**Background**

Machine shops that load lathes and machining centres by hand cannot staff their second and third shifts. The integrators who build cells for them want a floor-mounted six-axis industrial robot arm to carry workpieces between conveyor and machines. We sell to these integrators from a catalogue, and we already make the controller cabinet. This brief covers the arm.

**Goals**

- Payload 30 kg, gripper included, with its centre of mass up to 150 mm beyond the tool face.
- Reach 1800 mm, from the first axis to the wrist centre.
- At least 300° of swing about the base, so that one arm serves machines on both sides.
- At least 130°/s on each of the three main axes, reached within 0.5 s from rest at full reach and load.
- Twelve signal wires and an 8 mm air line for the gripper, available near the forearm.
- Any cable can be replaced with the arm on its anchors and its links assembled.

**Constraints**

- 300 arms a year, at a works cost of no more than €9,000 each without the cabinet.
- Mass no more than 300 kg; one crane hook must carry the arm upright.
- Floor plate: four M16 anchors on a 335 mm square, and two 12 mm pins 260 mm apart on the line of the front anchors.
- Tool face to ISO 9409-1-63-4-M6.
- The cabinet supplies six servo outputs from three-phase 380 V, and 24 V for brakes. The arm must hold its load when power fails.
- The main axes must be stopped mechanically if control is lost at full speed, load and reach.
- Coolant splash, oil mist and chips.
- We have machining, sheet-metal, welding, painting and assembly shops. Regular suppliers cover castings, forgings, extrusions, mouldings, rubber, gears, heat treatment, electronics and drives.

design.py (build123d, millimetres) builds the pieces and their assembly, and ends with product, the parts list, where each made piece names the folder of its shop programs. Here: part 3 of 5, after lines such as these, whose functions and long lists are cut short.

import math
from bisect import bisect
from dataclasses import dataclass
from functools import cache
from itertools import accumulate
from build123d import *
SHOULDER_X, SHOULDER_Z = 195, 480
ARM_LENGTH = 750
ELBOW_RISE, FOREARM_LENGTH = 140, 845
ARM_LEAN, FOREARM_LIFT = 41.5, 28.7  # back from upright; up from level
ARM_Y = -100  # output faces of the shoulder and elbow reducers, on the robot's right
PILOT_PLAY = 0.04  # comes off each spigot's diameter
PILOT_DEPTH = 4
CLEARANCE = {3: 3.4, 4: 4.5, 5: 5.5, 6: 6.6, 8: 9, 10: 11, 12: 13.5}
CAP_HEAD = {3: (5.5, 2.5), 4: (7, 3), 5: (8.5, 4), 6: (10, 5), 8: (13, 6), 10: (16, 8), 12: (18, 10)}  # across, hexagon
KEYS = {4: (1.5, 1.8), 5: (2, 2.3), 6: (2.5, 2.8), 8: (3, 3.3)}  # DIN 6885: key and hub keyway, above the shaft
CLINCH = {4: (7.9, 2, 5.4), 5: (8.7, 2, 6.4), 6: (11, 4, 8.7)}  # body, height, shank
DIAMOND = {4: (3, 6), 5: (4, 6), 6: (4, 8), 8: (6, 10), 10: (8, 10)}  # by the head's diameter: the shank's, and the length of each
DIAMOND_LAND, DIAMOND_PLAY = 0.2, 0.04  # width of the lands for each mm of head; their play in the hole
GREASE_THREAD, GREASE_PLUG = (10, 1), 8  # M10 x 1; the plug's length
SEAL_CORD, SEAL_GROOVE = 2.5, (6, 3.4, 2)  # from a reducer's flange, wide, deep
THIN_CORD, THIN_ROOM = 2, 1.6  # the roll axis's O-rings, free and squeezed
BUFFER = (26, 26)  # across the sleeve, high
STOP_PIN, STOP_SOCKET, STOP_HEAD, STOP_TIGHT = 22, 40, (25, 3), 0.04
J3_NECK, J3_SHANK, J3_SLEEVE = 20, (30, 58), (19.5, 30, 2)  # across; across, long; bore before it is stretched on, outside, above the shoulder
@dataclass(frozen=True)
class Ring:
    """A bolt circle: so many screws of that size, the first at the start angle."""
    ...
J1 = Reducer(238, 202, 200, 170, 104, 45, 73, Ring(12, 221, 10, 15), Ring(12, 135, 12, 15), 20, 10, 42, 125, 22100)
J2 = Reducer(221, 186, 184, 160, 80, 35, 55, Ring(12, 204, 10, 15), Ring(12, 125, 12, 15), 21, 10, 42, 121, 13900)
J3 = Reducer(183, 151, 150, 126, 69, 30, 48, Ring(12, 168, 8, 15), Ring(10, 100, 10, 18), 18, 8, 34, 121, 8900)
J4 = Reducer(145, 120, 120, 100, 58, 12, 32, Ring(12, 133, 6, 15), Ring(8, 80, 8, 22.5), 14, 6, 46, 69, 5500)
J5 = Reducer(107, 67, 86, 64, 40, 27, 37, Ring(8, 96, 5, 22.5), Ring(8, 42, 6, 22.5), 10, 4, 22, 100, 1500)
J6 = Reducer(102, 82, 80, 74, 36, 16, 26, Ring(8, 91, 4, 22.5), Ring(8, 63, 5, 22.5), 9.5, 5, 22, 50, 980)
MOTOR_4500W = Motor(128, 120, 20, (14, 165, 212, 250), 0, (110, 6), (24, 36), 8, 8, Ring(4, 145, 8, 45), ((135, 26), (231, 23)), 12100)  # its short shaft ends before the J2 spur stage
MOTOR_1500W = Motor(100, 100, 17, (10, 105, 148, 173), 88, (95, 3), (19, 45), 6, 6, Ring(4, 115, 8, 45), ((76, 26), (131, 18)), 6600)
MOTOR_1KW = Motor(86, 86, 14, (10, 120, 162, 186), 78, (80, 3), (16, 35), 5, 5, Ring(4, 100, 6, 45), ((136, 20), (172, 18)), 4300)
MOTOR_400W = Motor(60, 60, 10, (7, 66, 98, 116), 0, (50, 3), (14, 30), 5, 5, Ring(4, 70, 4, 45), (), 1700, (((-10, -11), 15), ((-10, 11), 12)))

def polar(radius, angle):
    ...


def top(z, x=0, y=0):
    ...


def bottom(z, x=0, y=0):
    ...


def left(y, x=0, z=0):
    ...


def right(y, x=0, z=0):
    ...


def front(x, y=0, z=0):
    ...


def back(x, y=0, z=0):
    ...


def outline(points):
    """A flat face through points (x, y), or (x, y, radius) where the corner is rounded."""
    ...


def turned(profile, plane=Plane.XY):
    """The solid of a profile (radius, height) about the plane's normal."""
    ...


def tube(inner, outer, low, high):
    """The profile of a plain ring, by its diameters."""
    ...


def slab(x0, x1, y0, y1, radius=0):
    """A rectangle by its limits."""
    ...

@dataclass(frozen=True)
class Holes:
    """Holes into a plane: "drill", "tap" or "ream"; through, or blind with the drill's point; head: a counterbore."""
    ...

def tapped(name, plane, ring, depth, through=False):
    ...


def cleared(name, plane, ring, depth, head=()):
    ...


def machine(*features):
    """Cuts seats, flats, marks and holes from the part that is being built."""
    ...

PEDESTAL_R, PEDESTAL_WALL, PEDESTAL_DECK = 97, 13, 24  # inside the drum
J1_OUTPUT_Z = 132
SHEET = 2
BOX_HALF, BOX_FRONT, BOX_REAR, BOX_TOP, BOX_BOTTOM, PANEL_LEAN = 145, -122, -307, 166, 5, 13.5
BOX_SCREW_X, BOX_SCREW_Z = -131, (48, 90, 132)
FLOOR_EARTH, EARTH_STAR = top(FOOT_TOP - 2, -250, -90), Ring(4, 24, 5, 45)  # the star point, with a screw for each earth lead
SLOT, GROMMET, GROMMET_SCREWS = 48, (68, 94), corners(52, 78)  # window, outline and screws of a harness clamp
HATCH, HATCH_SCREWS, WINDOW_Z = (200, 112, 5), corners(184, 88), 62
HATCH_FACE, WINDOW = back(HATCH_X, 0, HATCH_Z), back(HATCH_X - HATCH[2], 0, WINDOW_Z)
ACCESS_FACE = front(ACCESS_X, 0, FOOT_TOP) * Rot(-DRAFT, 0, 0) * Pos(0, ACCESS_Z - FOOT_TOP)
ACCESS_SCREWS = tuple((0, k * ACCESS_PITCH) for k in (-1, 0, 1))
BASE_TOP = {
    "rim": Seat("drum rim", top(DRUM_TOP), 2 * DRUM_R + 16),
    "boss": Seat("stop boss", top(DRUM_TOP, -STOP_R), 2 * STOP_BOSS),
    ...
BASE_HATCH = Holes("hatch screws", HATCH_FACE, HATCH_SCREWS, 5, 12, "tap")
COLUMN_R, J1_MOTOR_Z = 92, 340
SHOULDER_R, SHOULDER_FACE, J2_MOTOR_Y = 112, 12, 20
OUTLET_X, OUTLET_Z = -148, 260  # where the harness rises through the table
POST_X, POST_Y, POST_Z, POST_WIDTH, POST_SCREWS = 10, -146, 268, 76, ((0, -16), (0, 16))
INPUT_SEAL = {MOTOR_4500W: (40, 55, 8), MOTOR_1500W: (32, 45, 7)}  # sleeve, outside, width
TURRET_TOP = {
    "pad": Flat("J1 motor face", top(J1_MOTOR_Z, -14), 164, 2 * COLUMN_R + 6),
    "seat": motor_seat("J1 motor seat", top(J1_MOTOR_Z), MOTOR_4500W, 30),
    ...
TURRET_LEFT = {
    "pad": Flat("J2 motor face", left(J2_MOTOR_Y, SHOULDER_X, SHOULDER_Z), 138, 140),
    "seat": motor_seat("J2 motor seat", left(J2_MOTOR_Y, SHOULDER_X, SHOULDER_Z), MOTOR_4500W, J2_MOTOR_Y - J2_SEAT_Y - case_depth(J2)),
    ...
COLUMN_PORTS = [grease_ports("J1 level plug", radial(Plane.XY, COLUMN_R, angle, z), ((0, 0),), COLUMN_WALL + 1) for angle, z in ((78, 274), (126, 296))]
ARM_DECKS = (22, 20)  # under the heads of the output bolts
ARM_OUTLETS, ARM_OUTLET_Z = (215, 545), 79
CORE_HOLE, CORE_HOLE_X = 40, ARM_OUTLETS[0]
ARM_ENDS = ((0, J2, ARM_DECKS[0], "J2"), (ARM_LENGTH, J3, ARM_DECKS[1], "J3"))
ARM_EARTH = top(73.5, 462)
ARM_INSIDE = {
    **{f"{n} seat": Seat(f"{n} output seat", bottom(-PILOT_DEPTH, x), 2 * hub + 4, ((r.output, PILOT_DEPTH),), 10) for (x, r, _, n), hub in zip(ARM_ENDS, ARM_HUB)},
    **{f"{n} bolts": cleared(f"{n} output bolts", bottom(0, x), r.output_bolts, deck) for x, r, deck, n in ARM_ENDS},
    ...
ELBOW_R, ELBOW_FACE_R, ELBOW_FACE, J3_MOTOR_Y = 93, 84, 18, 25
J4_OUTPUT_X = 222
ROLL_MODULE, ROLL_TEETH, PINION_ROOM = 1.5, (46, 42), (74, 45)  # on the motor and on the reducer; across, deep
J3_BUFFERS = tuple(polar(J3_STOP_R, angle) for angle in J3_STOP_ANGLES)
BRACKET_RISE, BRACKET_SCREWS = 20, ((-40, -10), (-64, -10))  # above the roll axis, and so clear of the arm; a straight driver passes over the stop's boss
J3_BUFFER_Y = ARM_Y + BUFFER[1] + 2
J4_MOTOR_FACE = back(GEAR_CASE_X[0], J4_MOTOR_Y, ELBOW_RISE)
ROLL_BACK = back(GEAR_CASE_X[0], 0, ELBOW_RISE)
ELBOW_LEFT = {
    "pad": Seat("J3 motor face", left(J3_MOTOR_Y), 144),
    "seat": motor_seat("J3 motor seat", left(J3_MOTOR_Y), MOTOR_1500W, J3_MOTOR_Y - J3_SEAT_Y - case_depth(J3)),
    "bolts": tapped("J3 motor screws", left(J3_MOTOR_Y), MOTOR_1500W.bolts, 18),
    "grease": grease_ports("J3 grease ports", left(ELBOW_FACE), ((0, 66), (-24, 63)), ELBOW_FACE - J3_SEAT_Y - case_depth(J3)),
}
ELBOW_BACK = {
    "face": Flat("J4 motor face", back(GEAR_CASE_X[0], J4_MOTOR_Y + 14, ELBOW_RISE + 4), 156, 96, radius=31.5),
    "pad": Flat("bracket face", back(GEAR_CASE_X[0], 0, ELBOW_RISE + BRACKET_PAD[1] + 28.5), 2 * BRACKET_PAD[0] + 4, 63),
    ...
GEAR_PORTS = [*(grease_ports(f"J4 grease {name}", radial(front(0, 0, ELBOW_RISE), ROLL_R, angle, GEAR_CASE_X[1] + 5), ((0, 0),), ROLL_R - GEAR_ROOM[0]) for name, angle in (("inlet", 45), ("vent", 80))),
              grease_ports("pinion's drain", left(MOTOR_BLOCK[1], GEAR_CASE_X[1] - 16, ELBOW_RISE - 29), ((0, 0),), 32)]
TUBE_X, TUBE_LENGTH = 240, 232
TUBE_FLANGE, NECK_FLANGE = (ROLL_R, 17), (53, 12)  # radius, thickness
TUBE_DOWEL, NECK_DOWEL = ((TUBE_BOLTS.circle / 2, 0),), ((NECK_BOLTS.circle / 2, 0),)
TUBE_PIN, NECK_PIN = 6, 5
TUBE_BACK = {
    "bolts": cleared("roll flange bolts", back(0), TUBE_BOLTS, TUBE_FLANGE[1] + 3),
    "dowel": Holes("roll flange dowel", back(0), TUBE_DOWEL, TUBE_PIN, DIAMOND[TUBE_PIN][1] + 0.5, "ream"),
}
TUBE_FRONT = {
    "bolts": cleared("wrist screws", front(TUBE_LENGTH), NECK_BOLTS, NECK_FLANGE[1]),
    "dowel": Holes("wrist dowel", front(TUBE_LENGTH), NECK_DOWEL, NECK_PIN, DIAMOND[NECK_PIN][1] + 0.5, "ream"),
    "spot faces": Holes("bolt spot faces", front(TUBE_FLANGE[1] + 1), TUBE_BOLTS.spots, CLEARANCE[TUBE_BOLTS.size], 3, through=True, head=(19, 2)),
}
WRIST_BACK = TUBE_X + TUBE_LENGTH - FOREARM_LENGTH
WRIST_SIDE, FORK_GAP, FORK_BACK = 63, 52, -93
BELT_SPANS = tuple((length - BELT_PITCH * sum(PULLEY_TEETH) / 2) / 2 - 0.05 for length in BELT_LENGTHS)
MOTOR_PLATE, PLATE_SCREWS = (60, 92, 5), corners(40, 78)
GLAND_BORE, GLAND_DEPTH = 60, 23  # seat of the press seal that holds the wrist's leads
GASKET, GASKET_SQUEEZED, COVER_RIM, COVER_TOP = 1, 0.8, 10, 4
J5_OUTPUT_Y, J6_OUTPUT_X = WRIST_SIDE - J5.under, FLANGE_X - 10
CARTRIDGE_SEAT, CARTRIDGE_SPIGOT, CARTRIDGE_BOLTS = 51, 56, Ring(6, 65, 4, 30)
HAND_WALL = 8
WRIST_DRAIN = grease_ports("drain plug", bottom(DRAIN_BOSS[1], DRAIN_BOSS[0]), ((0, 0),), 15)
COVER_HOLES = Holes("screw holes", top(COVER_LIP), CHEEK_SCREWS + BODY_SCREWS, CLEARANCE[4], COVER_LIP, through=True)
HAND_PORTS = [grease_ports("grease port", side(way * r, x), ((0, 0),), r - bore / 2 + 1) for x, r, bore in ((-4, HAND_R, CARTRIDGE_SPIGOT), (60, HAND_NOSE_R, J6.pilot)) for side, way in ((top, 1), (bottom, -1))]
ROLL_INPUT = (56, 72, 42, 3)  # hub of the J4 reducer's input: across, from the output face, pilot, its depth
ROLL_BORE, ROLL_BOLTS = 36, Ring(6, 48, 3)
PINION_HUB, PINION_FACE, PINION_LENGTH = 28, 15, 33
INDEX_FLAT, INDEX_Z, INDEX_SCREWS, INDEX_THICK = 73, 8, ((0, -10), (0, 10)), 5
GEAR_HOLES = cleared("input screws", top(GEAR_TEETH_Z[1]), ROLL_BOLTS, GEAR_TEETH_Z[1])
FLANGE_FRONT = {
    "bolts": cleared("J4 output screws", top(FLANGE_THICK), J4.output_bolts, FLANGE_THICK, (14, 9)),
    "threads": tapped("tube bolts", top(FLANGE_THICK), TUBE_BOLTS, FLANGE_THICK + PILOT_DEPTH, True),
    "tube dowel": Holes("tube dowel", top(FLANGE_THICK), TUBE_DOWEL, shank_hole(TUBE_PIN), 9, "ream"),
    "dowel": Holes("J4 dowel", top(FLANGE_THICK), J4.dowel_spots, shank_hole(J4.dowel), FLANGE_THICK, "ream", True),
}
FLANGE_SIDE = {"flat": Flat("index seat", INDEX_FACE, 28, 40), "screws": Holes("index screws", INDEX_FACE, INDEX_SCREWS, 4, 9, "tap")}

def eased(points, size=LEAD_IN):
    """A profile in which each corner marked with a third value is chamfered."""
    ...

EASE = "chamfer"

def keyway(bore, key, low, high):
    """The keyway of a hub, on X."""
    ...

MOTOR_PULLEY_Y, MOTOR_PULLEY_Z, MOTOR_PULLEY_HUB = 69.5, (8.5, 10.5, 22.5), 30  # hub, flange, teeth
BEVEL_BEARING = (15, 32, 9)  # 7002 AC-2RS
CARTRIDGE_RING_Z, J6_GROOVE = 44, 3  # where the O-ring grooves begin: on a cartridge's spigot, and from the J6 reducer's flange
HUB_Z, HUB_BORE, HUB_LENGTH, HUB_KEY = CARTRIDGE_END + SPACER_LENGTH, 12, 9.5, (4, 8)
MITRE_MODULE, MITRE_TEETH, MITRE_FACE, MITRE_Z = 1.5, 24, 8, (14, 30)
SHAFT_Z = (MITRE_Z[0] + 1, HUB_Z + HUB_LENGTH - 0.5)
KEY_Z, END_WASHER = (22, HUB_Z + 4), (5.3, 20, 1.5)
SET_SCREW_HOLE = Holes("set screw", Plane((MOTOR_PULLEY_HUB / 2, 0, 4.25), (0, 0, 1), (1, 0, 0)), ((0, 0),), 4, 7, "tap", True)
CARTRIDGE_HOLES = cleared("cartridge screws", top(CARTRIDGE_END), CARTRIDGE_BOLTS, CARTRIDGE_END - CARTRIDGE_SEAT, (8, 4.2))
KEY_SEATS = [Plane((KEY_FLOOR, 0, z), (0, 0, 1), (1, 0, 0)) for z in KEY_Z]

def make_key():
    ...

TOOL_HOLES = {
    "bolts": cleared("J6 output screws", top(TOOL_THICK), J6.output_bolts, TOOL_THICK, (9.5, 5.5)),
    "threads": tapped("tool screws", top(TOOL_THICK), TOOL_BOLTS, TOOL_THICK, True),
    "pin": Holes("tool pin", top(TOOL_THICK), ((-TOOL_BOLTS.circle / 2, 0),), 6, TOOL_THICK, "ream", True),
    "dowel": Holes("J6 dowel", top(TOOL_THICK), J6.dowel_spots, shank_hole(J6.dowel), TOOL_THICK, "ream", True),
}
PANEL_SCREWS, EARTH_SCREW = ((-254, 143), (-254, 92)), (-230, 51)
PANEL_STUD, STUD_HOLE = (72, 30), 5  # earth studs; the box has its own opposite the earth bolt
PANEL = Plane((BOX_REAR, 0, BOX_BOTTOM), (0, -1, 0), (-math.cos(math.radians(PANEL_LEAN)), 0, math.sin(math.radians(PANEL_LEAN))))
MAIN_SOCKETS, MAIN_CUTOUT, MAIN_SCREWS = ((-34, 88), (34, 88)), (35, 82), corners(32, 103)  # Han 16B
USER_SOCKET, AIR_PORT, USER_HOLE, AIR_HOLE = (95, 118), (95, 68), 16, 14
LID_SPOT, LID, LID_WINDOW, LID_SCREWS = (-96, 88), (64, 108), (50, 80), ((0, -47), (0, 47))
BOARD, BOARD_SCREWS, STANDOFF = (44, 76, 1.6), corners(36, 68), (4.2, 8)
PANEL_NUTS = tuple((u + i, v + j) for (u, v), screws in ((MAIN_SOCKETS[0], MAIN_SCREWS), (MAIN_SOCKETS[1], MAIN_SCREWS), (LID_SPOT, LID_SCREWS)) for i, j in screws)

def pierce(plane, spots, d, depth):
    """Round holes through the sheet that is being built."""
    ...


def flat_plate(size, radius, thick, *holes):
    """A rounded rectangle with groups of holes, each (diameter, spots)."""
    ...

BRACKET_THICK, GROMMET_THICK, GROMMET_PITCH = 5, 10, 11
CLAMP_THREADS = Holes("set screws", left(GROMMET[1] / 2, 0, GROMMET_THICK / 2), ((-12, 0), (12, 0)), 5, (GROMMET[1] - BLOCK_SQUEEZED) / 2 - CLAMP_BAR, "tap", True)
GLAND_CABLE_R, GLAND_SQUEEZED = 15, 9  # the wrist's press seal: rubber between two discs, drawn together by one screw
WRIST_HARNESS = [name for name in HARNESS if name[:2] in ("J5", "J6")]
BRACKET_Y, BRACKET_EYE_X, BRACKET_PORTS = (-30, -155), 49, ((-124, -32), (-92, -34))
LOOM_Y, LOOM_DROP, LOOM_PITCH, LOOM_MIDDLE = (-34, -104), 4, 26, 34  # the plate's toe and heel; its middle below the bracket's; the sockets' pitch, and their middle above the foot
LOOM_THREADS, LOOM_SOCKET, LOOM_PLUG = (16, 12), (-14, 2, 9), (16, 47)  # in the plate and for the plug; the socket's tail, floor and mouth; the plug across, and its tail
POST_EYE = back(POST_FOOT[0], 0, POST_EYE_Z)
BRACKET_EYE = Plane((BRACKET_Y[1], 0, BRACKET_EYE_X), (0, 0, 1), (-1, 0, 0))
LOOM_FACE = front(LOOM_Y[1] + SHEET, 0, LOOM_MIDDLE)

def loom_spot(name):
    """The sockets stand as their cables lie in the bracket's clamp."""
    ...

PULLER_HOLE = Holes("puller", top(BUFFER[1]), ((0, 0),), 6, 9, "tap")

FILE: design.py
def buffer_profile():
    r, (head, thick), high = (STOP_PIN + STOP_TIGHT) / 2, STOP_HEAD, BUFFER[1]
    return eased([(0, -STOP_SOCKET), (r, -STOP_SOCKET, EASE), (r, high - thick), (head / 2, high - thick), (head / 2, high, EASE), (0, high)], 1)


def make_buffer():
    with BuildPart() as pin:
        add(turned(buffer_profile()))
        machine(PULLER_HOLE)
    return pin.part


def make_buffer_sleeve():
    return make_ring(STOP_PIN + STOP_TIGHT, BUFFER[0], BUFFER[1] - STOP_HEAD[1])


def elbow_buffer_profile():
    (across, deep), neck = J3_SHANK, J3_NECK / 2
    r = (across + STOP_TIGHT) / 2
    return eased([(0, -deep), (r, -deep, EASE), (r, 0, EASE), (neck, 0, EASE), (neck, BUFFER[1], EASE), (0, BUFFER[1])], 1.5)


def make_elbow_buffer():
    with BuildPart() as pin:
        add(turned(elbow_buffer_profile()))
        machine(PULLER_HOLE)
    return pin.part


def make_elbow_buffer_sleeve():
    bore, outside, above = J3_SLEEVE
    return make_ring(bore, outside, BUFFER[1] - above)


# ---- Reducers: Z runs from the output face toward the motor
# Their teeth, pins and output seals are left out, and their main bearings are plain rings
RUNNING = 0.03  # play at the races inside bought units
MAIN_BEARING = (3, 6, 10)  # inside and outside the output's radius; width
CYCLOID_PINS, CRANK_CIRCLE = 40, 0.56  # J1 to J3: pins in the ring; the cranks' circle, as a share of the output's diameter
WAVE_BEARING = (7, 1, 11, 16)  # inside and outside the output's radius; from, to


def levels(r):
    """Where the discs of a cycloidal reducer begin and end, and where its carrier ends; the spur stage, if it has one."""
    return tuple(round(f * r.length) for f in (0.3, 0.62, 0.98 if r is J4 else 0.84))


def crank_circle(r):
    return (r.bore + r.output) / 2 - 2 if r is J4 else CRANK_CIRCLE * r.output


def cranks(r):
    """The J4 unit has none: its discs ride on the input shaft."""
    return Ring(0 if r is J4 else 3, crank_circle(r), 0).spots


def posts(r):
    return Ring(6 if r is J4 else 3, crank_circle(r), 0, 60).spots


def pinion_d(r):
    """The pitch circle of the input gear: ratio = 1 + pins x planet / pinion."""
    return crank_circle(r) / (1 + (r.ratio - 1) / CYCLOID_PINS)


def web(r):
    return (r.output - r.bore) / 2


def groove_start(r):
    return J6_GROOVE if r is J6 else SEAL_GROOVE[0]


def case_outside(r):
    """The J5 unit is centred by its barrel; the others by their pilot, which carries an O-ring."""
    pilot, at, (_, wide, deep) = (r.pilot - PILOT_PLAY) / 2, groove_start(r), SEAL_GROOVE
    barrel = (r.barrel - (PILOT_PLAY / 2 if r is J5 else 0.2)) / 2
    notch = [(pilot, r.seat + at), (pilot - deep, r.seat + at), (pilot - deep, r.seat + at + wide), (pilot, r.seat + at + wide)] * (r is not J5)
    return [(barrel, PILOT_DEPTH + 0.5, EASE), (barrel, r.under), (r.flange / 2, r.under, EASE), (r.flange / 2, r.seat, EASE), (pilot, r.seat), *notch, (pilot, r.length, EASE)]


def zero_line(r):
    """Carries a housing's zero mark on over the flange of the reducer that is being built."""
    if r in (J4, J6):
        extrude(top(r.under) * slab(r.flange / 2 - 0.5, r.flange, -0.5, 0.5), r.seat - r.under, mode=Mode.SUBTRACT)


def output_holes(r):
    return tapped("output", bottom(0), r.output_bolts, r.tapped), Holes("dowel", bottom(0), r.dowel_spots, r.dowel, DIAMOND[r.dowel][1] + 0.5)


def plain_holes(*features):
    """Cuts flat-bottomed holes from the bought part that is being built."""
    for holes in features:
        pierce(holes.plane, holes.spots, holes.d, holes.depth)


def make_cycloid_case(r):
    (a, b, _), (_, over, w), bore = levels(r), MAIN_BEARING, r.output / 2 + 0.5
    race = r.output / 2 + over
    inside = [(bore, r.length), (bore, b + w), (race, b + w), (race, b), (bore + 0.5, b), (bore + 0.5, a), (race, a), (race, a - w), (bore, a - w), (bore, PILOT_DEPTH + 0.5)]
    with BuildPart() as case:
        add(turned(eased(case_outside(r) + inside)))
        zero_line(r)
        plain_holes(cleared("case", top(r.seat), r.case_bolts, r.seat - r.under))
    return case.part


def make_cycloid_output(r):
    """The carrier: the output flange and the hold flange, joined by posts."""
    (a, b, c), (under, _, w), out = levels(r), MAIN_BEARING, (r.output - PILOT_PLAY) / 2
    race, through = r.output / 2 - under - RUNNING, (ROLL_BORE if r is J4 else r.bore) / 2
    with BuildPart() as output:
        add(turned(eased([(through, 0), (out, 0, EASE), (out, a - w - RUNNING), (race, a - w - RUNNING), (race, a), (through, a)])))
        with BuildSketch(top(a)):
            with Locations(*posts(r)):
                Circle(0.27 * web(r))
        extrude(amount=b - a)
        add(turned([(r.bore / 2, b), (race, b), (race, b + w + RUNNING), (out, b + w + RUNNING), (out, c), (r.bore / 2, c)]))
        if cranks(r):
            pierce(top(c), cranks(r), 0.3 * web(r), c - b)
        plain_holes(*output_holes(r))
    return output.part


def make_main_bearing(r):
    under, over, w = MAIN_BEARING
    return make_ring(r.output - 2 * under, r.output + 2 * over, w)


def disc_thick(r):
    a, b, _ = levels(r)
    return (b - a) / 2 - 0.8


def make_cycloid_disc(r):
    with BuildPart() as disc:
        add(make_ring(r.bore, r.output + 1, disc_thick(r)))
        if cranks(r):
            pierce(top(disc_thick(r)), cranks(r), 0.3 * web(r), disc_thick(r))
        pierce(top(disc_thick(r)), posts(r), 0.54 * web(r) + 2, disc_thick(r))
    return disc.part


def make_crank(r):
    """An eccentric shaft with its planet wheel."""
    (a, _, c), shaft = levels(r), 0.15 * web(r)
    wheel = (crank_circle(r) - pinion_d(r)) / 2 - 0.5
    with BuildPart() as crank:
        add(turned([(0, a), (shaft, a), (shaft, c + 0.5), (wheel, c + 0.5), (wheel, r.length - 1), (0, r.length - 1)]))
    return crank.part


def input_reach(r, gap):
    """From the motor's flange to the end of the input gear; gap: from that flange to the reducer."""
    return gap + r.length - levels(r)[2]


def make_input_gear(r, motor, gap):
    """A sleeve that is bored for the motor's shaft, with the reducer's pinion on a stub beyond the shaft's end."""
    (d, length), end, neck, sleeve = motor.shaft, -input_reach(r, gap), -motor.pilot[1] - 1, INPUT_SEAL[motor][0] / 2
    hole, pinion = CLEARANCE[motor.end_tap] / 2, pinion_d(r) / 2
    with BuildPart() as gear:
        add(turned(eased([(d / 2, neck - 0.5, EASE), (sleeve, neck - 0.5, EASE), (sleeve, -gap, EASE), (pinion, -gap), (pinion, end, EASE), (hole, end), (hole, -length), (d / 2, -length)])))
        add(keyway(d, motor.key, 2 - length, neck), mode=Mode.SUBTRACT)
    return gear.part


ROLL_INPUT_HOLES = tapped("gear screws", top(ROLL_INPUT[1]), ROLL_BOLTS, 8)


def make_roll_input():
    """The hollow input shaft of the J4 reducer; its eccentrics are left out."""
    (hub, end, pilot, depth), nose, low = ROLL_INPUT, J4.bore / 2 - RUNNING, levels(J4)[0] + RUNNING
    with BuildPart() as shaft:
        add(turned(eased([(ROLL_BORE / 2, low), (nose, low), (nose, J4.length), (hub / 2, J4.length), (hub / 2, end, EASE), (pilot / 2, end, EASE), (pilot / 2, end - depth), (ROLL_BORE / 2, end - depth)], 0.5)))
        plain_holes(ROLL_INPUT_HOLES)
    return shaft.part


def spline_radius(r):
    return round(0.27 * r.flange)


def make_wave_case(r):
    """The circular spline in its housing; the J5 unit is closed behind and carries its input shaft."""
    _, over, low, high = WAVE_BEARING
    bore, race, spline = r.output / 2 + 0.5, r.output / 2 + over, spline_radius(r)
    rear = [(BEVEL_BEARING[0] / 2 + RUNNING, r.length), (BEVEL_BEARING[0] / 2 + RUNNING, r.seat - 2), (spline, r.seat - 2)] if r is J5 else [(spline, r.length)]
    inside = [*rear, (spline, high + 3), (bore - 2.5, high + 3), (bore - 2.5, high), (race, high), (race, low), (bore, low), (bore, PILOT_DEPTH + 0.5)]
    with BuildPart() as case:
        add(turned(eased(case_outside(r) + inside)))
        zero_line(r)
        plain_holes(cleared("case", top(r.seat), r.case_bolts, r.seat - r.under))
    return case.part


def cup_end(r):
    return r.seat - 3 if r is J5 else r.length - 1

def make_wave_output(r):
    """The output hub with its flexspline cup."""
    under, _, low, high = WAVE_BEARING
    out, race, cup = (r.output - PILOT_PLAY) / 2, r.output / 2 - under - RUNNING, spline_radius(r) - 0.2
    with BuildPart() as output:
        add(turned(eased([(r.bore / 2, 0), (out, 0, EASE), (out, low - RUNNING), (race, low - RUNNING), (race, high + RUNNING), (race + 3, high + RUNNING), (race + 3, high + 2), (cup, high + 2),
                          (cup, cup_end(r)), (cup - 1, cup_end(r)), (cup - 1, high + 3), (cup - 6, high + 3), (cup - 6, high + 1), (r.bore / 2, high + 1)])))
        plain_holes(*output_holes(r))
    return output.part


def make_cross_roller(r):
    under, over, low, high = WAVE_BEARING
    return make_ring(r.output - 2 * under, r.output + 2 * over, high - low)


J5_SHAFT_END = SHAFT_Z[1] - J5_OUTPUT_Y
J5_SHAFT_HOLE = Holes("end screw", top(J5_SHAFT_END), ((0, 0),), 5, 12, "tap")


def make_j5_wave_generator():
    cam, journal, shoulder, low = spline_radius(J5) - 1.2 - RUNNING, BEVEL_BEARING[0] / 2, HUB_Z - J5_OUTPUT_Y, WAVE_BEARING[3] + 3 + RUNNING
    with BuildPart() as generator:
        add(turned(eased([(0, low), (cam, low), (cam, J5.seat - 2 - RUNNING), (journal, J5.seat - 2 - RUNNING), (journal, shoulder), (HUB_BORE / 2 - 0.01, shoulder), (HUB_BORE / 2 - 0.01, J5_SHAFT_END, EASE), (0, J5_SHAFT_END)], 0.4)))
        add(Pos(0, 0, -J5_OUTPUT_Y) * (KEY_SEATS[1] * make_key()))
        plain_holes(J5_SHAFT_HOLE)
    return generator.part


def make_j6_wave_generator():
    with BuildPart() as generator:
        add(make_ring(HUB_BORE, 2 * (spline_radius(J6) - 1.2 - RUNNING), HUB_LENGTH))
        add(keyway(HUB_BORE, HUB_KEY[0], 0, HUB_LENGTH), mode=Mode.SUBTRACT)
    return generator.part


# ---- Motors: Z runs back from the flange, and the sockets are on X
SOCKET_BASE = 3


def socket_height(d):
    """The wrist motors have low sockets, so that their plugs and leads stay inboard of the belts' plane."""
    return 14 if d >= 18 else 8


def journal(motor):
    """Bore, outside and width of the motor's bearings."""
    d = 5 * math.ceil((motor.shaft[0] + 1) / 5)
    return d, 2 * d + 2, 0.6 * d


def motor_outline(motor):
    half, notch = motor.body / 2, motor.body / 2 - motor.notch
    corner = [(half, notch - 2.5), (half - 2.5, notch), (notch, notch, 0.3 * motor.notch), (notch, half - 2.5), (notch - 2.5, half)]
    return outline([(*tuple(Vector(p[:2]).rotate(Axis.Z, 90 * k))[:2], *p[2:]) for k in range(4) for p in corner])


def socket_plane(motor, z):
    """Its X points to the flange."""
    return Plane((motor.body / 2, 0, z), (0, 0, -1), (1, 0, 0))


def socket_threads(motor, low, high):
    return [{"male": True, "d": d, "pitch": 1, "from": [motor.body / 2 + SOCKET_BASE, 0, z], "to": [motor.body / 2 + socket_height(d), 0, z]} for z, d in motor.sockets if low < z < high] + [
        {"male": True, "d": d, "pitch": 1, "from": [*spot, high + SOCKET_BASE], "to": [*spot, high + socket_height(d)]} for spot, d in motor.end_sockets if high == motor.lengths[3]]


def sockets(motor):
    """The plane and the thread of the power and the encoder socket."""
    return [(socket_plane(motor, z), d) for z, d in motor.sockets] + [(top(motor.lengths[3], *spot), d) for spot, d in motor.end_sockets]


def motor_section(motor, low, high):
    """A length of the motor's frame, with the sockets that stand on it."""
    on_cap = motor.cap and high == motor.lengths[3]
    with BuildPart() as part:
        if on_cap:
            add(turned([(0, low), (motor.cap / 2, low), (motor.cap / 2 - 1, high, 4), (0, high)]))
        else:
            extrude(top(low) * motor_outline(motor), high - low)
            chamfer(part.faces().sort_by(Axis.Z)[-1].edges(), 1.5 if high == motor.lengths[3] else 0.6)
        for plane, d in sockets(motor):
            if low < plane.origin.Z <= high:
                half, sunk = (d / 2 + 1, 8) if on_cap else (d / 2 + 3, 0)
                extrude(plane.offset(-sunk) * slab(-half, half, -half, half, 3), SOCKET_BASE + sunk)
                add(Solid.make_cylinder(d / 2, socket_height(d), plane))
    return part.part


def make_stator(motor):
    (flange, end, *_), (pilot, high), (d, race, w) = motor.lengths, motor.pilot, journal(motor)
    half, core = motor.flange / 2, 0.28 * motor.body + 0.5
    with BuildPart() as stator:
        extrude(slab(-half, half, -half, half, 0.08 * motor.flange), flange)
        add(motor_section(motor, flange, end))
        add(turned(eased([(0, 0), (0, -high), ((pilot - PILOT_PLAY) / 2, -high, EASE), ((pilot - PILOT_PLAY) / 2, 0)], 0.5)))
        room = [(d / 2 + 0.5, -high), (d / 2 + 0.5, 2), (race / 2, 2), (race / 2, w + 2), (core, w + 2), (core, end - w - 2), (race / 2, end - w - 2), (race / 2, end - 2), (d / 2 + 0.5, end - 2), (d / 2 + 0.5, end)]
        add(turned([(0, -high), *room, (0, end)]), mode=Mode.SUBTRACT)
        plain_holes(cleared("flange", top(flange), motor.bolts, flange))
    return stator.part


def make_brake(motor):
    low, high = motor.lengths[1:3]
    disc, shaft = 0.3 * motor.body + 1, journal(motor)[0] / 2 + 0.5
    with BuildPart() as brake:
        add(motor_section(motor, low, high))
        add(turned([(0, low), (shaft, low), (shaft, low + 8), (disc, low + 8), (disc, low + 14), (shaft, low + 14), (shaft, high), (0, high)]), mode=Mode.SUBTRACT)
    return brake.part


def make_encoder(motor):
    low, high = motor.lengths[2:]
    with BuildPart() as encoder:
        add(motor_section(motor, low, high))
        add(turned(tube(0, 38, low, high - 5)), mode=Mode.SUBTRACT)
    return encoder.part


def shaft_hole(motor):
    return Holes("end screw", bottom(-motor.shaft[1]), ((0, 0),), motor.end_tap, 2.4 * motor.end_tap, "tap")


def make_rotor(motor):
    """The shaft with its key, magnets, brake disc and code disc."""
    (_, end, brake, _), (d, length), (seat, _, w), neck = motor.lengths, motor.shaft, journal(motor), -motor.pilot[1] - 1
    r, core, disc, low, high = seat / 2 - RUNNING, 0.28 * motor.body, 0.3 * motor.body, w + 2 + RUNNING, end - w - 2 - RUNNING
    with BuildPart() as rotor:
        add(turned([(0, -length), (d / 2 - 0.6, -length), (d / 2 - 0.01, 0.6 - length), (d / 2 - 0.01, neck), (r, neck), (r, low), (r + 3, low), (r + 3, low + 3), (core, low + 3), (core, high - 3), (r + 3, high - 3), (r + 3, high), (r, high),
                    (r, end + 8.3), (disc, end + 8.3), (disc, end + 13.7), (r, end + 13.7), (r, brake + 5), (17, brake + 5), (17, brake + 7), (0, brake + 7)]))
        with BuildSketch(Plane((0, 0, (neck - length) / 2), (0, 0, 1), (1, 0, 0))):
            SlotOverall(length + neck - 5, motor.key - 0.02)
        extrude(amount=d / 2 + KEYS[motor.key][0])
        plain_holes(shaft_hole(motor))
    return rotor.part


def plug_outlet(d):
    """Where the cable leaves an angled plug."""
    return 1.8 * d, 0, socket_height(d) + 2 + d / 2


def make_plug(d):
    """A keyed right-angle plug with its coupling nut."""
    (reach, _, height), r, socket = plug_outlet(d), d / 2, socket_height(d)
    with BuildPart() as plug:
        add(turned(eased([(r, SOCKET_BASE), (r + 3, SOCKET_BASE, EASE), (r + 3, socket + 2, EASE), (r - 0.5, socket + 2), (r - 0.5, height + r - 1, EASE), (0, height + r - 1), (0, socket + 0.5), (r, socket + 0.5)], 1)))
        add(turned(eased([(0, 0), (r - 2, 0), (r - 2, 0.7 * reach), (r - 1, 0.7 * reach), (r - 1, reach - 3, EASE), (r - 4, reach - 3), (r - 4, reach), (0, reach)], 1), front(0, 0, height)))
    return plug.part


# ---- Standard parts
NIPPLE_THREAD = 7
LUG_THICK, LUG_BARREL, LUG_REACH = 1, 6, 17
PLAIN_WASHER = {5: (5.3, 10, 1)}  # ISO 7089
LOCK_WASHER = {5: (5.3, 9, 0.6, 0.9), 6: (6.4, 10, 0.7, 1)}  # ribbed and conical: bore, outside, thick, and its height before it is pressed flat
BONDED_SEAL = {8: (8.7, 14, 1), 6: (6.7, 11, 1)}  # under the heads of the input gears' screws


def make_ring(inner, outer, width):
    with BuildPart() as ring:
        with BuildSketch():
            Circle(outer / 2)
            Circle(inner / 2, mode=Mode.SUBTRACT)
        extrude(amount=width)
    return ring.part


def hexagon(plane, across, height, mode=Mode.ADD):
    """Adds a hexagon prism to the part that is being built, or cuts it."""
    extrude(plane * outline([polar(across / math.sqrt(3), 60 * k) for k in range(6)]), height, mode=mode)


def shank(d, length):
    return [(0, -length), (d / 2 - 0.6, -length), (d / 2, 0.6 - length), (d / 2, 0)]


@cache
def make_cap_screw(d, length):
    head, key = CAP_HEAD[d]
    with BuildPart() as screw:
        add(turned([*shank(d, length), (head / 2, 0), (head / 2, 0.9 * d), (head / 2 - 0.1 * d, d), (0, d)]))
        hexagon(top(d), key, -0.55 * d, Mode.SUBTRACT)
    return screw.part


@cache
def make_button_screw(d, length):
    head, high, key = {3: (5.7, 1.65, 2), 4: (7.6, 2.2, 2.5), 5: (9.5, 2.75, 3)}[d]
    with BuildPart() as screw:
        with BuildSketch(Plane.XZ):
            with BuildLine():
                side = Polyline((0.4 * d, high), (0, high), *shank(d, length), (head / 2, 0), (head / 2, 0.15 * high))
                RadiusArc(side @ 1, side @ 0, -1.1 * d)
            make_face()
        revolve()
        hexagon(top(high), key, -0.6 * high, Mode.SUBTRACT)
    return screw.part


@cache
def make_set_screw(d, length):
    with BuildPart() as screw:
        add(turned([*shank(d, length), (0, 0)]))
        hexagon(Plane.XY, d / 2, -0.39 * length, Mode.SUBTRACT)
    return screw.part


def make_grease_plug():
    """Its thread is tapered; drawn parallel."""
    return make_set_screw(GREASE_THREAD[0], GREASE_PLUG)


def make_grease_nipple():
    """Its head points along X."""
    with BuildPart() as nipple:
        add(turned([*shank(GREASE_THREAD[0], NIPPLE_THREAD), (0, 0)]))
        extrude(slab(-5.5, 5.5, -5.5, 5.5, 1), 17)
        add(turned([(0, 0), (4, 0), (4, 7), (2.4, 8.5), (2.4, 10), (3.25, 11.5), (3.25, 12.5), (2, 14.3), (0, 14.3)], front(0, 0, 12.5)))
    return nipple.part


def make_stud(d, length):
    """A flush-head stud, pressed into sheet."""
    with BuildPart() as stud:
        add(turned([(0, 0), (d / 2, 0), (d / 2, length - 0.6), (d / 2 - 0.6, length), (0, length)]))
    return stud.part


@cache
def make_lock_nut(d):
    """A hexagon nut with a nylon ring in its crown."""
    across, high, crown = {5: (8, 4.7, 6.2)}[d]
    with BuildPart() as nut:
        hexagon(Plane.XY, across, high)
        add(turned(eased([(d / 2, 0), (across / 2 + 0.7, 0, EASE), (across / 2 + 0.7, high, EASE), (d / 2, high)], 0.6)), mode=Mode.INTERSECT)
        add(turned(eased([(d / 2, high), (0.75 * d, high), (0.75 * d, crown, EASE), (d / 2, crown)], 0.55)))
    return nut.part


def make_plain_washer(d):
    return make_ring(*PLAIN_WASHER[d])


def make_lock_washer(d):
    """Drawn at its free height, which the head above it presses flat; its ribs are left out."""
    bore, outside, thick, free = LOCK_WASHER[d]
    with BuildPart() as washer:
        add(turned([(bore / 2, free - thick), (outside / 2, 0), (outside / 2, thick), (bore / 2, free)]))
    return washer.part


def make_ring_terminal():
    """A crimped cable lug; its barrel lies along X."""
    with BuildPart() as terminal:
        with BuildSketch():
            Circle(5)
            add(slab(0, LUG_REACH - 6, -2.5, 2.5))
            Circle(2.65, mode=Mode.SUBTRACT)
        extrude(amount=LUG_THICK)
        add(Solid.make_cylinder(LUG_BARREL / 2, 8, front(LUG_REACH - 8, 0, LUG_BARREL / 2 + 0.1)))
    return terminal.part


def make_hexagon_bolt(d, length):
    with BuildPart() as bolt:
        add(turned([*shank(d, length), (0, 0)]))
        hexagon(Plane.XY, 10, 4)
    return bolt.part


@cache
def make_diamond_pin(d):
    """A round shank that is pressed in up to the head, which is ground away to two lands, on its Y axis."""
    shank, length = DIAMOND[d]
    r, land = (d - DIAMOND_PLAY) / 2, DIAMOND_LAND * d
    flank = land / 2 + r * math.tan(math.radians(30))
    with BuildPart() as pin:
        add(turned(eased([(0, -length), (shank / 2, -length, EASE), (shank / 2, 0), (r, 0), (r, length, EASE), (0, length)], 0.1 * shank)))
        with BuildSketch():
            Circle(d)
            add(outline([(flank, 0), (land / 2, r), (0, d), (-land / 2, r), (-flank, 0), (-land / 2, -r), (0, -d), (land / 2, -r)]), mode=Mode.SUBTRACT)
        extrude(amount=length, mode=Mode.SUBTRACT)
    return pin.part


@cache
def make_clinch_nut(d):
    across, high, neck = CLINCH[d]
    with BuildPart() as nut:
        add(turned([(d / 2, -0.9), (neck / 2, -0.9), (neck / 2, 0), (across / 2, 0), (across / 2, high), (d / 2, high)]))
    return nut.part


def make_bearing_ring(size, outer):
    """The inner ring with its balls, or the outer ring with its track."""
    bore, outside, w = size
    split = bore / 2 + 0.16 * (outside - bore) + RUNNING * outer
    track = [(split, 0), (split, 0.3 * w - RUNNING * outer), (split + 1, 0.5 * w), (split, 0.7 * w + RUNNING * outer), (split, w)]
    r = outside / 2 if outer else bore / 2
    with BuildPart() as ring:
        add(turned(eased([(r, w, EASE), (r, 0, EASE), *track], 0.3)))
    return ring.part


def make_o_ring(bore, cord=SEAL_CORD):
    with BuildPart() as ring:
        Torus((bore + cord) / 2, cord / 2)
    return ring.part


def make_lip_seal(shaft, outside, width):
    r, rim = shaft / 2, outside / 2
    with BuildPart() as seal:
        add(turned([(rim - 0.5, 0), (rim, 0.5), (rim, width), (r + 1, width), (r + 1, width - 2), (r - 0.2, 2), (r + 1, 0.8), (r + 2.5, 1.5), (r + 2.5, width - 1.8), (rim - 1.8, width - 1.8), (rim - 1.8, 0)]))
    return seal.part


def make_core_plug():
    r = CORE_HOLE / 2 + 0.04
    with BuildPart() as plug:
        add(turned([(0, -1.5), (r - 1.5, -1.5), (r - 1.5, -7), (r, -7), (r, 0, 1.5), (0, 0)]))
    return plug.part


def make_main_socket(power):
    """A Han 16B bulkhead housing with its locking lever, and an insert of 40 pins for power or of 72 sockets for signals."""
    with BuildPart() as socket:
        add(flat_plate((43, 113), 5, 4, (CLEARANCE[4], MAIN_SCREWS)))
        extrude(slab(-21.5, 21.5, -44, 44, 5), 29)
        extrude(top(29) * slab(-18, 18, -41, 41, 3), -16, mode=Mode.SUBTRACT)
        extrude(top(-18) * slab(-17, 17, -32, 32, 2), 34 if power else 42)
        with BuildSketch(top(16)):
            with GridLocations(*((7, 5.8, 4, 10) if power else (5, 5, 6, 12))):
                Circle(1.25 if power else 0.9)
        extrude(amount=8, mode=Mode.ADD if power else Mode.SUBTRACT)
        for way in (1, -1):
            extrude(right(way * 45 + 1.5) * outline([(-5, 9, 4), (8, 9, 4), (26, 30, 2), (20, 36, 2), (-5, 22, 4)]), 3)
        add(Solid.make_cylinder(2, 90, right(45, 21.3, 31.3)))
    return socket.part


def make_bulkhead(thread, bore):
    """A round panel socket or push-in air fitting: hexagon outside, thread and lead through the panel."""
    with BuildPart() as fitting:
        hexagon(Plane.XY, thread + 3, 4)
        add(turned(eased([(0, -12), (thread / 2, -12, EASE), (thread / 2, 14, EASE), (0, 14)])))
        add(turned(tube(0, bore, 2 if thread == USER_HOLE else -12, 14)), mode=Mode.SUBTRACT)
    return fitting.part


def make_loom_socket():
    """An M12 socket that is moulded on its cable and goes into the plate from behind."""
    (outer, inner), (tail, floor, mouth) = LOOM_THREADS, LOOM_SOCKET
    with BuildPart() as socket:
        add(turned(eased([(0, tail), (inner / 2, tail, EASE), (inner / 2, -SHEET - 4), (outer / 2, -SHEET - 4), (outer / 2, mouth, EASE), (inner / 2, mouth), (inner / 2, floor), (0, floor)])))
        hexagon(top(-SHEET - 4), outer + 3, 4)
    return socket.part


def make_loom_plug():
    """A straight moulded M12 plug with its coupling screw."""
    (_, floor, mouth), (across, tail), screw = LOOM_SOCKET, LOOM_PLUG, LOOM_THREADS[1] / 2
    r, grip = across / 2, mouth + 12
    with BuildPart() as plug:
        add(turned(eased([(0, floor + 1), (screw, floor + 1, EASE), (screw, mouth), (r, mouth, EASE), (r, grip, EASE), (r - 1, grip), (r - 1, tail - 10), (r - 3.5, tail), (0, tail)])))
    return plug.part


def make_bulkhead_nut(thread):
    with BuildPart() as nut:
        hexagon(Plane.XY, thread + 3, 4)
        Hole(thread / 2)
    return nut.part


# ---- Where the links and units stand
HOME = Rot(0, 0, 180)
SHOULDER = HOME * Pos(SHOULDER_X, 0, SHOULDER_Z)
ARM = SHOULDER * right(ARM_Y).location * Rot(0, 0, 90 + ARM_LEAN)
ELBOW = SHOULDER * Rot(0, -ARM_LEAN, 0) * Pos(0, 0, ARM_LENGTH) * Rot(0, ARM_LEAN - FOREARM_LIFT, 0)
TUBE = ELBOW * Pos(TUBE_X, 0, ELBOW_RISE)
WRIST = ELBOW * Pos(FOREARM_LENGTH, 0, ELBOW_RISE)
ROLL_FLANGE = ELBOW * front(J4_OUTPUT_X, 0, ELBOW_RISE).location
TOOL = WRIST * front(J6_OUTPUT_X).location
REAR = HOME * PANEL.location
LID_AT = REAR * Pos(*LID_SPOT, GASKET_SQUEEZED)
BOARD_AT = LID_AT * Pos(0, 0, SHEET - STANDOFF[1]) * Rot(0, 180, 0)
POST = HOME * Pos(POST_X, POST_Y, POST_Z)
SLEEVE_MOUTH = ELBOW * ROLL_BACK.location
BRACKET = SLEEVE_MOUTH * Pos(0, -BRACKET_RISE)
LOOM = BRACKET * Pos(0, LOOM_DROP, BRACKET_THICK)
LOOM_PORTS = {name: LOOM * LOOM_FACE.location * Pos(*loom_spot(name)) for name in WRIST_HARNESS}
GLAND = WRIST * front(WRIST_BACK + GLAND_DEPTH - 2 * BRACKET_THICK - GLAND_SQUEEZED).location

J1_CASE = J1_OUT = HOME * Pos(0, 0, J1_OUTPUT_Z)
J2_CASE, J2_OUT = SHOULDER * left(ARM_Y).location, ARM * bottom(0).location
J3_CASE, J3_OUT = ELBOW * left(ARM_Y).location, ARM * bottom(0, ARM_LENGTH).location
J4_CASE = ELBOW * back(J4_OUTPUT_X, 0, ELBOW_RISE).location
J5_CASE = WRIST * left(J5_OUTPUT_Y).location
J6_CASE = WRIST * back(J6_OUTPUT_X).location

J1_MOTOR = HOME * Pos(0, 0, J1_MOTOR_Z) * Rot(0, 0, 180)
J2_MOTOR = SHOULDER * left(J2_MOTOR_Y).location * Rot(0, 0, 90)
J3_MOTOR = ELBOW * left(J3_MOTOR_Y).location * Rot(0, 0, 180)
J4_MOTOR = ELBOW * J4_MOTOR_FACE.location * Rot(0, 0, 180)
J5_MOTOR = WRIST * right(WRIST_SIDE, -BELT_SPANS[0]).location * Rot(0, 0, 90)
J6_MOTOR = WRIST * left(-WRIST_SIDE, -BELT_SPANS[1]).location * Rot(0, 0, -90)
MAIN_MOTORS, WRIST_MOTORS = (J1_MOTOR, J2_MOTOR), (J5_MOTOR, J6_MOTOR)
MOTOR_GAPS = (J1_MOTOR_Z - J1_OUTPUT_Z - J1.length, J2_MOTOR_Y - ARM_Y - J2.length, J3_MOTOR_Y - ARM_Y - J3.length)

J4_ROTOR = J4_MOTOR * Rot(0, 0, 180 / ROLL_TEETH[0])
PINION = J4_ROTOR * Pos(0, 0, -MOTOR_1KW.pilot[1] - 1 - PINION_LENGTH)
ROLL_GEAR = J4_CASE * Pos(0, 0, ROLL_INPUT[1])
SIDES = (WRIST * left(0).location, WRIST * right(0).location)  # Z outward along the bend axis
CARTRIDGES = (SIDES[1], WRIST * front(0).location)
CROSS_SHAFT, J6_SHAFT = CARTRIDGES[0] * Rot(0, 0, 180 / MITRE_TEETH), CARTRIDGES[1]
MOTOR_PLATES = [side * Pos(-span, 0, WRIST_SIDE) for side, span in zip(SIDES, BELT_SPANS)]
MOTOR_PULLEYS = [motor * bottom(WRIST_SIDE - MOTOR_PULLEY_Y).location for motor in WRIST_MOTORS]
COVERS = [side * Pos(0, 0, WRIST_SIDE + GASKET_SQUEEZED) for side in SIDES]
PLUG_TURNS = {"J1": (0, -35), "J2": (70, 35), "J3": (30, 50), "J4": (35, 45), "J5": (10, -10), "J6": (10, -10)}  # power, encoder

# The seats of the six harness clamps, with Z out of the seat
EYES = {
    "turret": HOME * Pos(OUTLET_X, 0, OUTLET_Z),
    "post": POST * POST_EYE.location,
    "lower arm": ARM * Pos(ARM_OUTLETS[0], 0, ARM_OUTLET_Z),
    "upper arm": ARM * Pos(ARM_OUTLETS[1], 0, ARM_OUTLET_Z),
    "bracket": BRACKET * BRACKET_EYE.location,
    "base": HOME * WINDOW.location,
}
CLAMPS = {name: seat * Rot(0, 0, {"post": 180, "bracket": 180, "base": 90}.get(name, 0)) for name, seat in EYES.items()}  # turned so that a driver reaches the set screws
TURNED_OVER = Pos(0, 0, GROMMET_THICK) * Rot(180, 0, 0)
GROMMETS = {
    "turret": EYES["turret"],
    "post": EYES["post"] * TURNED_OVER,
    "lower arm": EYES["lower arm"] * TURNED_OVER * Rot(0, 0, 180),
    "upper arm": EYES["upper arm"],
    "bracket": EYES["bracket"] * TURNED_OVER * Rot(0, 0, 180),
    "base": EYES["base"] * TURNED_OVER * Rot(0, 0, 180),
}


def on(frame, spots, z=0, over=False):
    """Places on a frame's plane; over: turned to face the other way."""
    return [frame * Pos(x, y, z) * Rot(180 * over, 0, 0) for x, y in spots]


def inside(frame, holes, lift=0):
    """The places of a piece's holes."""
    return [frame * place for place in holes.places(lift)]


def gear_seal(frame, r, gap):
    return frame * bottom(-input_reach(r, gap)).location


def plug(frame, motor, k, joint):
    return frame * sockets(motor)[k][0].location * Rot(0, 0, PLUG_TURNS[joint][k])


def bearings(frame, motor):
    return [frame * Pos(0, 0, z) for z in (2, motor.lengths[1] - journal(motor)[2] - 2)]


def races(frame, r):
    return [frame * Pos(0, 0, z) for z in (levels(r)[0] - MAIN_BEARING[2], levels(r)[1])]


def discs(frame, r):
    return [frame * Pos(0, 0, z) for z in (levels(r)[0] + 0.1, levels(r)[1] - 0.1 - disc_thick(r))]


def groove(frame, r):
    return frame * Pos(0, 0, r.seat + groove_start(r) + SEAL_GROOVE[1] / 2)


def seal_bore(r):
    return r.pilot - 2 * SEAL_GROOVE[2]


PLUGS = {f"{joint} {kind}": plug(frame, motor, k, joint) for k, kind in enumerate(("power", "encoder"))
         for joint, frame, motor in (("J1", J1_MOTOR, MOTOR_4500W), ("J2", J2_MOTOR, MOTOR_4500W), ("J3", J3_MOTOR, MOTOR_1500W), ("J4", J4_MOTOR, MOTOR_1KW),
                                     ("J5", J5_MOTOR, MOTOR_400W), ("J6", J6_MOTOR, MOTOR_400W))}
# Each kind of plug: its thread, its insert, its grams, and the leads that end in it; no power plug fits an encoder socket
PLUG_KINDS = {
    "Large plug": (26, "power, 6-pole, 30 A", 110, ("J1 power", "J2 power", "J3 power")), "Encoder plug": (23, "encoder, 17-pole", 85, ("J1 encoder", "J2 encoder")),
    "Roll power plug": (20, "power, 6-pole, 14 A", 55, ("J4 power",)), "Small plug": (18, "encoder, 12-pole", 45, ("J3 encoder", "J4 encoder")),
    "Wrist power plug": (15, "power, 6-pole, 14 A", 28, ("J5 power", "J6 power")), "Wrist encoder plug": (12, "encoder, 8-pole", 18, ("J5 encoder", "J6 encoder")),
}
PLUG_COPIES = {lead: f"{kind}-{k + 1}" for kind, (*_, leads) in PLUG_KINDS.items() for k, lead in enumerate(leads)}
PLUG_THREADS = {lead: d for d, *_, leads in PLUG_KINDS.values() for lead in leads}
LOOM_KINDS = {"power": "M-coded, 5 poles and earth, 630 V 8 A", "encoder": "A-coded, 8-pole, shielded"}
GEAR_SEALS = [gear_seal(frame, r, gap) for frame, r, gap in zip((J1_MOTOR, J2_MOTOR, J3_MOTOR), (J1, J2, J3), MOTOR_GAPS)]
BUFFERS = inside(HOME, BASE_TOP["stop"]) + inside(ARM, ARM_INSIDE["buffer"])
ELBOW_BUFFERS = [ELBOW * right(J3_BUFFER_Y, *spot).location for spot in J3_BUFFERS]
BOX_SIDES = [(HOME * side(way * BOX_HALF).location, way) for side, way in ((left, 1), (right, -1))]
EARTH = HOME * left(BOX_HALF, *EARTH_SCREW).location
ROLL_PORTS = on(BRACKET, BRACKET_PORTS, 0, True)
HUB_ENDS = [frame * Pos(0, 0, HUB_Z + HUB_LENGTH) for frame in (SIDES[0], CROSS_SHAFT, J6_SHAFT)]
MITRE_ENDS = [frame * bottom(MITRE_Z[0]).location for frame in (CROSS_SHAFT, J6_SHAFT)]
WASHERS = [*HUB_ENDS, *MITRE_ENDS, PINION * Rot(180, 0, 0)]
CLAMP, EARTH_WASHER = GROMMET_THICK + SHEET, (6.4, 17, 3)
# Each earth lug takes one lead and has a stud or screw of its own: on the panel, the box and the upper arm, and the four of the star point, named by where their leads go
EARTH_LUGS = {
    "panel": REAR * bottom(-SHEET, *PANEL_STUD).location * Rot(0, 0, -120), "box": HOME * left(SHEET - BOX_HALF, *EARTH_SCREW).location * Rot(0, 0, -90), "arm": ARM * ARM_EARTH.location,
    **{f"to {name}": HOME * FLOOR_EARTH.location * Rot(0, 0, EARTH_STAR.start + 90 * k) * Pos(EARTH_STAR.circle / 2, 0) for k, name in enumerate(("arm", "inlet", "panel", "box"))},
}
LUGS = list(EARTH_LUGS.values())
LOCK_WASHER_Z = LUG_THICK + PLAIN_WASHER[5][2]
LUG_GRIP = LOCK_WASHER_Z + LOCK_WASHER[5][2]
GREASE_PLUGS = [*inside(HOME, TURRET_TOP["grease"]), *inside(HOME, TURRET_LEFT["grease"]), *(ARM * Pos(x, 0, deck) for x, _, deck, _ in ARM_ENDS),
                *(inside(WRIST, port)[0] for port in (*HAND_PORTS, WRIST_DRAIN)), *(inside(HOME, port)[0] for port in COLUMN_PORTS),
                *(place for port in (ELBOW_LEFT["grease"], ELBOW_BACK["grease"], *GEAR_PORTS) for place in inside(ELBOW, port))]
NIPPLE = J1_OUT * bottom(-PEDESTAL_DECK - 2.5).location
FACE_RINGS = [frame * Pos(0, 0, -SEAL_GROOVE[2] / 2) for frame in (J1_OUT, J2_OUT, J3_OUT)]
CARTRIDGE_RING = CARTRIDGE_SPIGOT - 2 * SEAL_GROOVE[2]
PILOT_RING = MOTOR_1KW.pilot[0] - 2 * THIN_CORD

# Standard fasteners by their job: the standard's name and the places
# Cap screws are of class 12.9, and all screws are set with medium thread locker
# An earth lug lies on bare metal, under a plain washer and a ribbed spring washer, which are captive on their screw; the studs have lock nuts (EN 60204-1).
FIXINGS = {
    "J1 case bolt": ("ISO4762 M10x45", on(J1_CASE, J1.case_bolts.spots, J1.under, True)),
    "J2 case bolt": ("ISO4762 M10x35", on(J2_CASE, J2.case_bolts.spots, J2.under, True)),
    "J3 case bolt": ("ISO4762 M8x35", on(J3_CASE, J3.case_bolts.spots, J3.under, True)),
    "J4 case screw": ("ISO4762 M6x35", on(J4_CASE, J4.case_bolts.spots, J4.under, True)),
    "J5 case screw": ("ISO4762 M5x20", on(J5_CASE, J5.case_bolts.spots, J5.seat)),
    "J6 case screw": ("ISO4762 M4x20", on(J6_CASE, J6.case_bolts.spots, J6.under, True)),
    "J1 output bolt": ("ISO4762 M12x40", on(J1_OUT, J1.output_bolts.spots, -PEDESTAL_DECK, True)),
    "J2 output bolt": ("ISO4762 M12x40", on(J2_OUT, J2.output_bolts.spots, -ARM_DECKS[0], True)),
    "J3 output bolt": ("ISO4762 M10x35", on(J3_OUT, J3.output_bolts.spots, -ARM_DECKS[1], True)),
    "J4 output screw": ("ISO4762 M8x20", inside(ROLL_FLANGE, FLANGE_FRONT["bolts"], -FLANGE_FRONT["bolts"].head[1])),
    "J5 output screw": ("ISO4762 M6x16", on(J5_CASE, J5.output_bolts.spots, -HAND_WALL, True)),
    "J6 output screw": ("ISO4762 M5x12", inside(TOOL, TOOL_HOLES["bolts"], -TOOL_HOLES["bolts"].head[1])),
    "J1 dowel": (f"DIAMOND {J1.dowel}", on(J1_OUT, J1.dowel_spots)),
    "J2 dowel": (f"DIAMOND {J2.dowel}", on(J2_OUT, J2.dowel_spots)),
    "J3 dowel": (f"DIAMOND {J3.dowel}", on(J3_OUT, J3.dowel_spots)),
    "J4 dowel": (f"DIAMOND {J4.dowel}", on(J4_CASE, J4.dowel_spots)),
    "J5 dowel": (f"DIAMOND {J5.dowel}", on(J5_CASE, J5.dowel_spots)),
    "J6 dowel": (f"DIAMOND {J6.dowel}", on(J6_CASE, J6.dowel_spots)),

    "Tube dowel": (f"DIAMOND {TUBE_PIN}", on(TUBE * TUBE_BACK["dowel"].plane.location, TUBE_DOWEL, over=True)),
    "Neck dowel": (f"DIAMOND {NECK_PIN}", on(TUBE * TUBE_FRONT["dowel"].plane.location, NECK_DOWEL, over=True)),
    "J1 motor screw": ("ISO4762 M8x25", on(J1_MOTOR, MOTOR_4500W.bolts.spots, MOTOR_4500W.lengths[0])),
    "J2 motor screw": ("ISO4762 M8x25", on(J2_MOTOR, MOTOR_4500W.bolts.spots, MOTOR_4500W.lengths[0])),
    "J3 motor screw": ("ISO4762 M8x25", on(J3_MOTOR, MOTOR_1500W.bolts.spots, MOTOR_1500W.lengths[0])),
    "J4 motor screw": ("ISO4762 M6x20", on(J4_MOTOR, MOTOR_1KW.bolts.spots, MOTOR_1KW.lengths[0])),
    "J5 motor screw": ("ISO4762 M4x12", on(J5_MOTOR, MOTOR_400W.bolts.spots, MOTOR_400W.lengths[0])),
    "J6 motor screw": ("ISO4762 M4x12", on(J6_MOTOR, MOTOR_400W.bolts.spots, MOTOR_400W.lengths[0])),
    "J1 gear screw": ("ISO4762 M8x100", [GEAR_SEALS[0] * Pos(0, 0, BONDED_SEAL[8][2])]),
    "J2 gear screw": ("ISO4762 M8x35", [GEAR_SEALS[1] * Pos(0, 0, BONDED_SEAL[8][2])]),
    "J3 gear screw": ("ISO4762 M6x35", [GEAR_SEALS[2] * Pos(0, 0, BONDED_SEAL[6][2])]),
    "Roll gear screw": ("ISO4762 M3x30", inside(ROLL_GEAR, GEAR_HOLES)),
    "End screw": ("ISO4762 M5x12", [place * Pos(0, 0, END_WASHER[2]) for place in WASHERS]),
    "Pulley screw": ("ISO4026 M4x6", [inside(pulley, SET_SCREW_HOLE)[0] for pulley in MOTOR_PULLEYS]),
    "Tube bolt": ("ISO4762 M10x35", inside(TUBE, TUBE_FRONT["spot faces"], -TUBE_FRONT["spot faces"].head[1])),
    "Neck screw": ("ISO4762 M6x25", [place * Rot(180, 0, 0) for place in inside(TUBE, TUBE_FRONT["bolts"], -NECK_FLANGE[1])]),
    "Index screw": ("ISO4762 M4x12", inside(ROLL_FLANGE, FLANGE_SIDE["screws"], INDEX_THICK)),
    "J5 plate screw": ("ISO4762 M4x12", on(MOTOR_PLATES[0], PLATE_SCREWS, MOTOR_PLATE[2])),
    "J6 plate screw": ("ISO4762 M4x12", on(MOTOR_PLATES[1], PLATE_SCREWS, MOTOR_PLATE[2])),
    "Cross housing screw": ("ISO4762 M4x20", inside(CARTRIDGES[0], CARTRIDGE_HOLES, -CARTRIDGE_HOLES.head[1])),
    "J6 housing screw": ("ISO4762 M4x20", inside(CARTRIDGES[1], CARTRIDGE_HOLES, -CARTRIDGE_HOLES.head[1])),
    "Left cover screw": ("ISO4762 M4x16", inside(COVERS[0], COVER_HOLES)),
    "Right cover screw": ("ISO4762 M4x16", inside(COVERS[1], COVER_HOLES)),
    "Post screw": ("ISO4762 M6x14", on(POST, POST_SCREWS, BRACKET_THICK)),
    "Bracket screw": ("ISO4762 M5x16", on(BRACKET, BRACKET_SCREWS, BRACKET_THICK + SHEET)),
    "Outlet screw": ("ISO7380 M5x20", on(CLAMPS["turret"], GROMMET_SCREWS, CLAMP)),
    "Post eye screw": ("ISO7380 M5x20", on(CLAMPS["post"], GROMMET_SCREWS, CLAMP)),
    "Arm eye screw": ("ISO7380 M5x20", on(CLAMPS["lower arm"], GROMMET_SCREWS, CLAMP) + on(CLAMPS["upper arm"], GROMMET_SCREWS, CLAMP)),
    "Bracket eye screw": ("ISO7380 M5x20", on(CLAMPS["bracket"], GROMMET_SCREWS, CLAMP)),
    "Base eye screw": ("ISO7380 M5x20", on(CLAMPS["base"], GROMMET_SCREWS, CLAMP)),
    "Clamp screw": ("ISO4026 M5x16", [place for frame in CLAMPS.values() for place in inside(frame, CLAMP_THREADS)]),
    "Gland screw": ("ISO4762 M5x25", on(GLAND, [(0, 0)], 0, True)),
    "Gland nut": ("CLINCH M5", on(GLAND, [(0, 0)], 2 * BRACKET_THICK + GLAND_SQUEEZED)),
    "Hatch screw": ("ISO4762 M5x14", inside(HOME, BASE_HATCH, HATCH[2])),
    "Access screw": ("ISO7380 M5x12", on(HOME * ACCESS_FACE, ACCESS_SCREWS, 2 * GASKET_SQUEEZED + SHEET)),
    **{f"{hand} box screw": ("ISO7380 M5x10", on(side, [(BOX_SCREW_X, -way * z) for z in BOX_SCREW_Z])) for hand, (side, way) in zip(("Left", "Right"), BOX_SIDES)},
    **{f"{hand} panel screw": ("ISO7380 M5x8", on(side, [(x, -way * z) for x, z in PANEL_SCREWS])) for hand, (side, way) in zip(("Left", "Right"), BOX_SIDES)},
    **{f"{hand} panel nut": ("CLINCH M5", on(side, [(x, -way * z) for x, z in PANEL_SCREWS], -2 * SHEET, True)) for hand, (side, way) in zip(("Left", "Right"), BOX_SIDES)},
    "Socket nut": ("CLINCH M4", on(REAR, PANEL_NUTS, -SHEET, True)),
    "Socket screw": ("ISO7380 M4x10", on(REAR, PANEL_NUTS[:8], 4)),
    "Lid screw": ("ISO7380 M4x8", on(LID_AT, LID_SCREWS, SHEET)),
    "Standoff": ("STANDOFF M3x8", on(LID_AT, BOARD_SCREWS, SHEET, True)),
    "Board screw": ("ISO7380 M3x6", on(BOARD_AT, BOARD_SCREWS, BOARD[2])),
    "Earth nut": ("CLINCH M6", on(EARTH, [(0, 0)], -SHEET, True)),
    "Earth bolt": ("ISO4017 M6x12", [EARTH * Pos(0, 0, EARTH_WASHER[2] + LOCK_WASHER[6][2])]),
    "Earth stud": ("STUD M5x12", [lug * Pos(0, 0, -SHEET) for lug in LUGS[:2]]),
    "Lug washer": ("ISO7089 M5", [lug * Pos(0, 0, LUG_THICK) for lug in LUGS]),
    "Lug nut": ("ISO7040 M5", [lug * Pos(0, 0, LUG_GRIP) for lug in LUGS[:2]]),
    "Lug screw": ("ISO4762 M5x10", [lug * Pos(0, 0, LUG_GRIP) for lug in LUGS[2:]]),
}


def fitted(name):
    """The copies of a standard fastener."""
    standard, places = FIXINGS[name]
    kind, size = standard.split()
    make = {"ISO4762": make_cap_screw, "ISO7380": make_button_screw, "ISO4026": make_set_screw, "ISO4017": make_hexagon_bolt, "DIAMOND": make_diamond_pin, "CLINCH": make_clinch_nut,
            "ISO7040": make_lock_nut, "ISO7089": make_plain_washer, "STUD": make_stud, "STANDOFF": lambda d, length: make_ring(d, STANDOFF[0], length)}[kind]
    shape = make(*map(int, size.lstrip("M").split("x")))
    return [place * shape for place in places]


def plugs(kind):
    d, *_, leads = PLUG_KINDS[kind]
    shape = make_plug(d)
    return [PLUGS[lead] * shape for lead in leads]


# ---- Pieces
WHITE, BLACK, BRIGHT = "white paint", "#2c2c2c paint", "zinc steel"
CYCLOIDS, WAVES = {"J1": J1, "J2": J2, "J3": J3, "J4": J4}, {"J5": J5, "J6": J6}
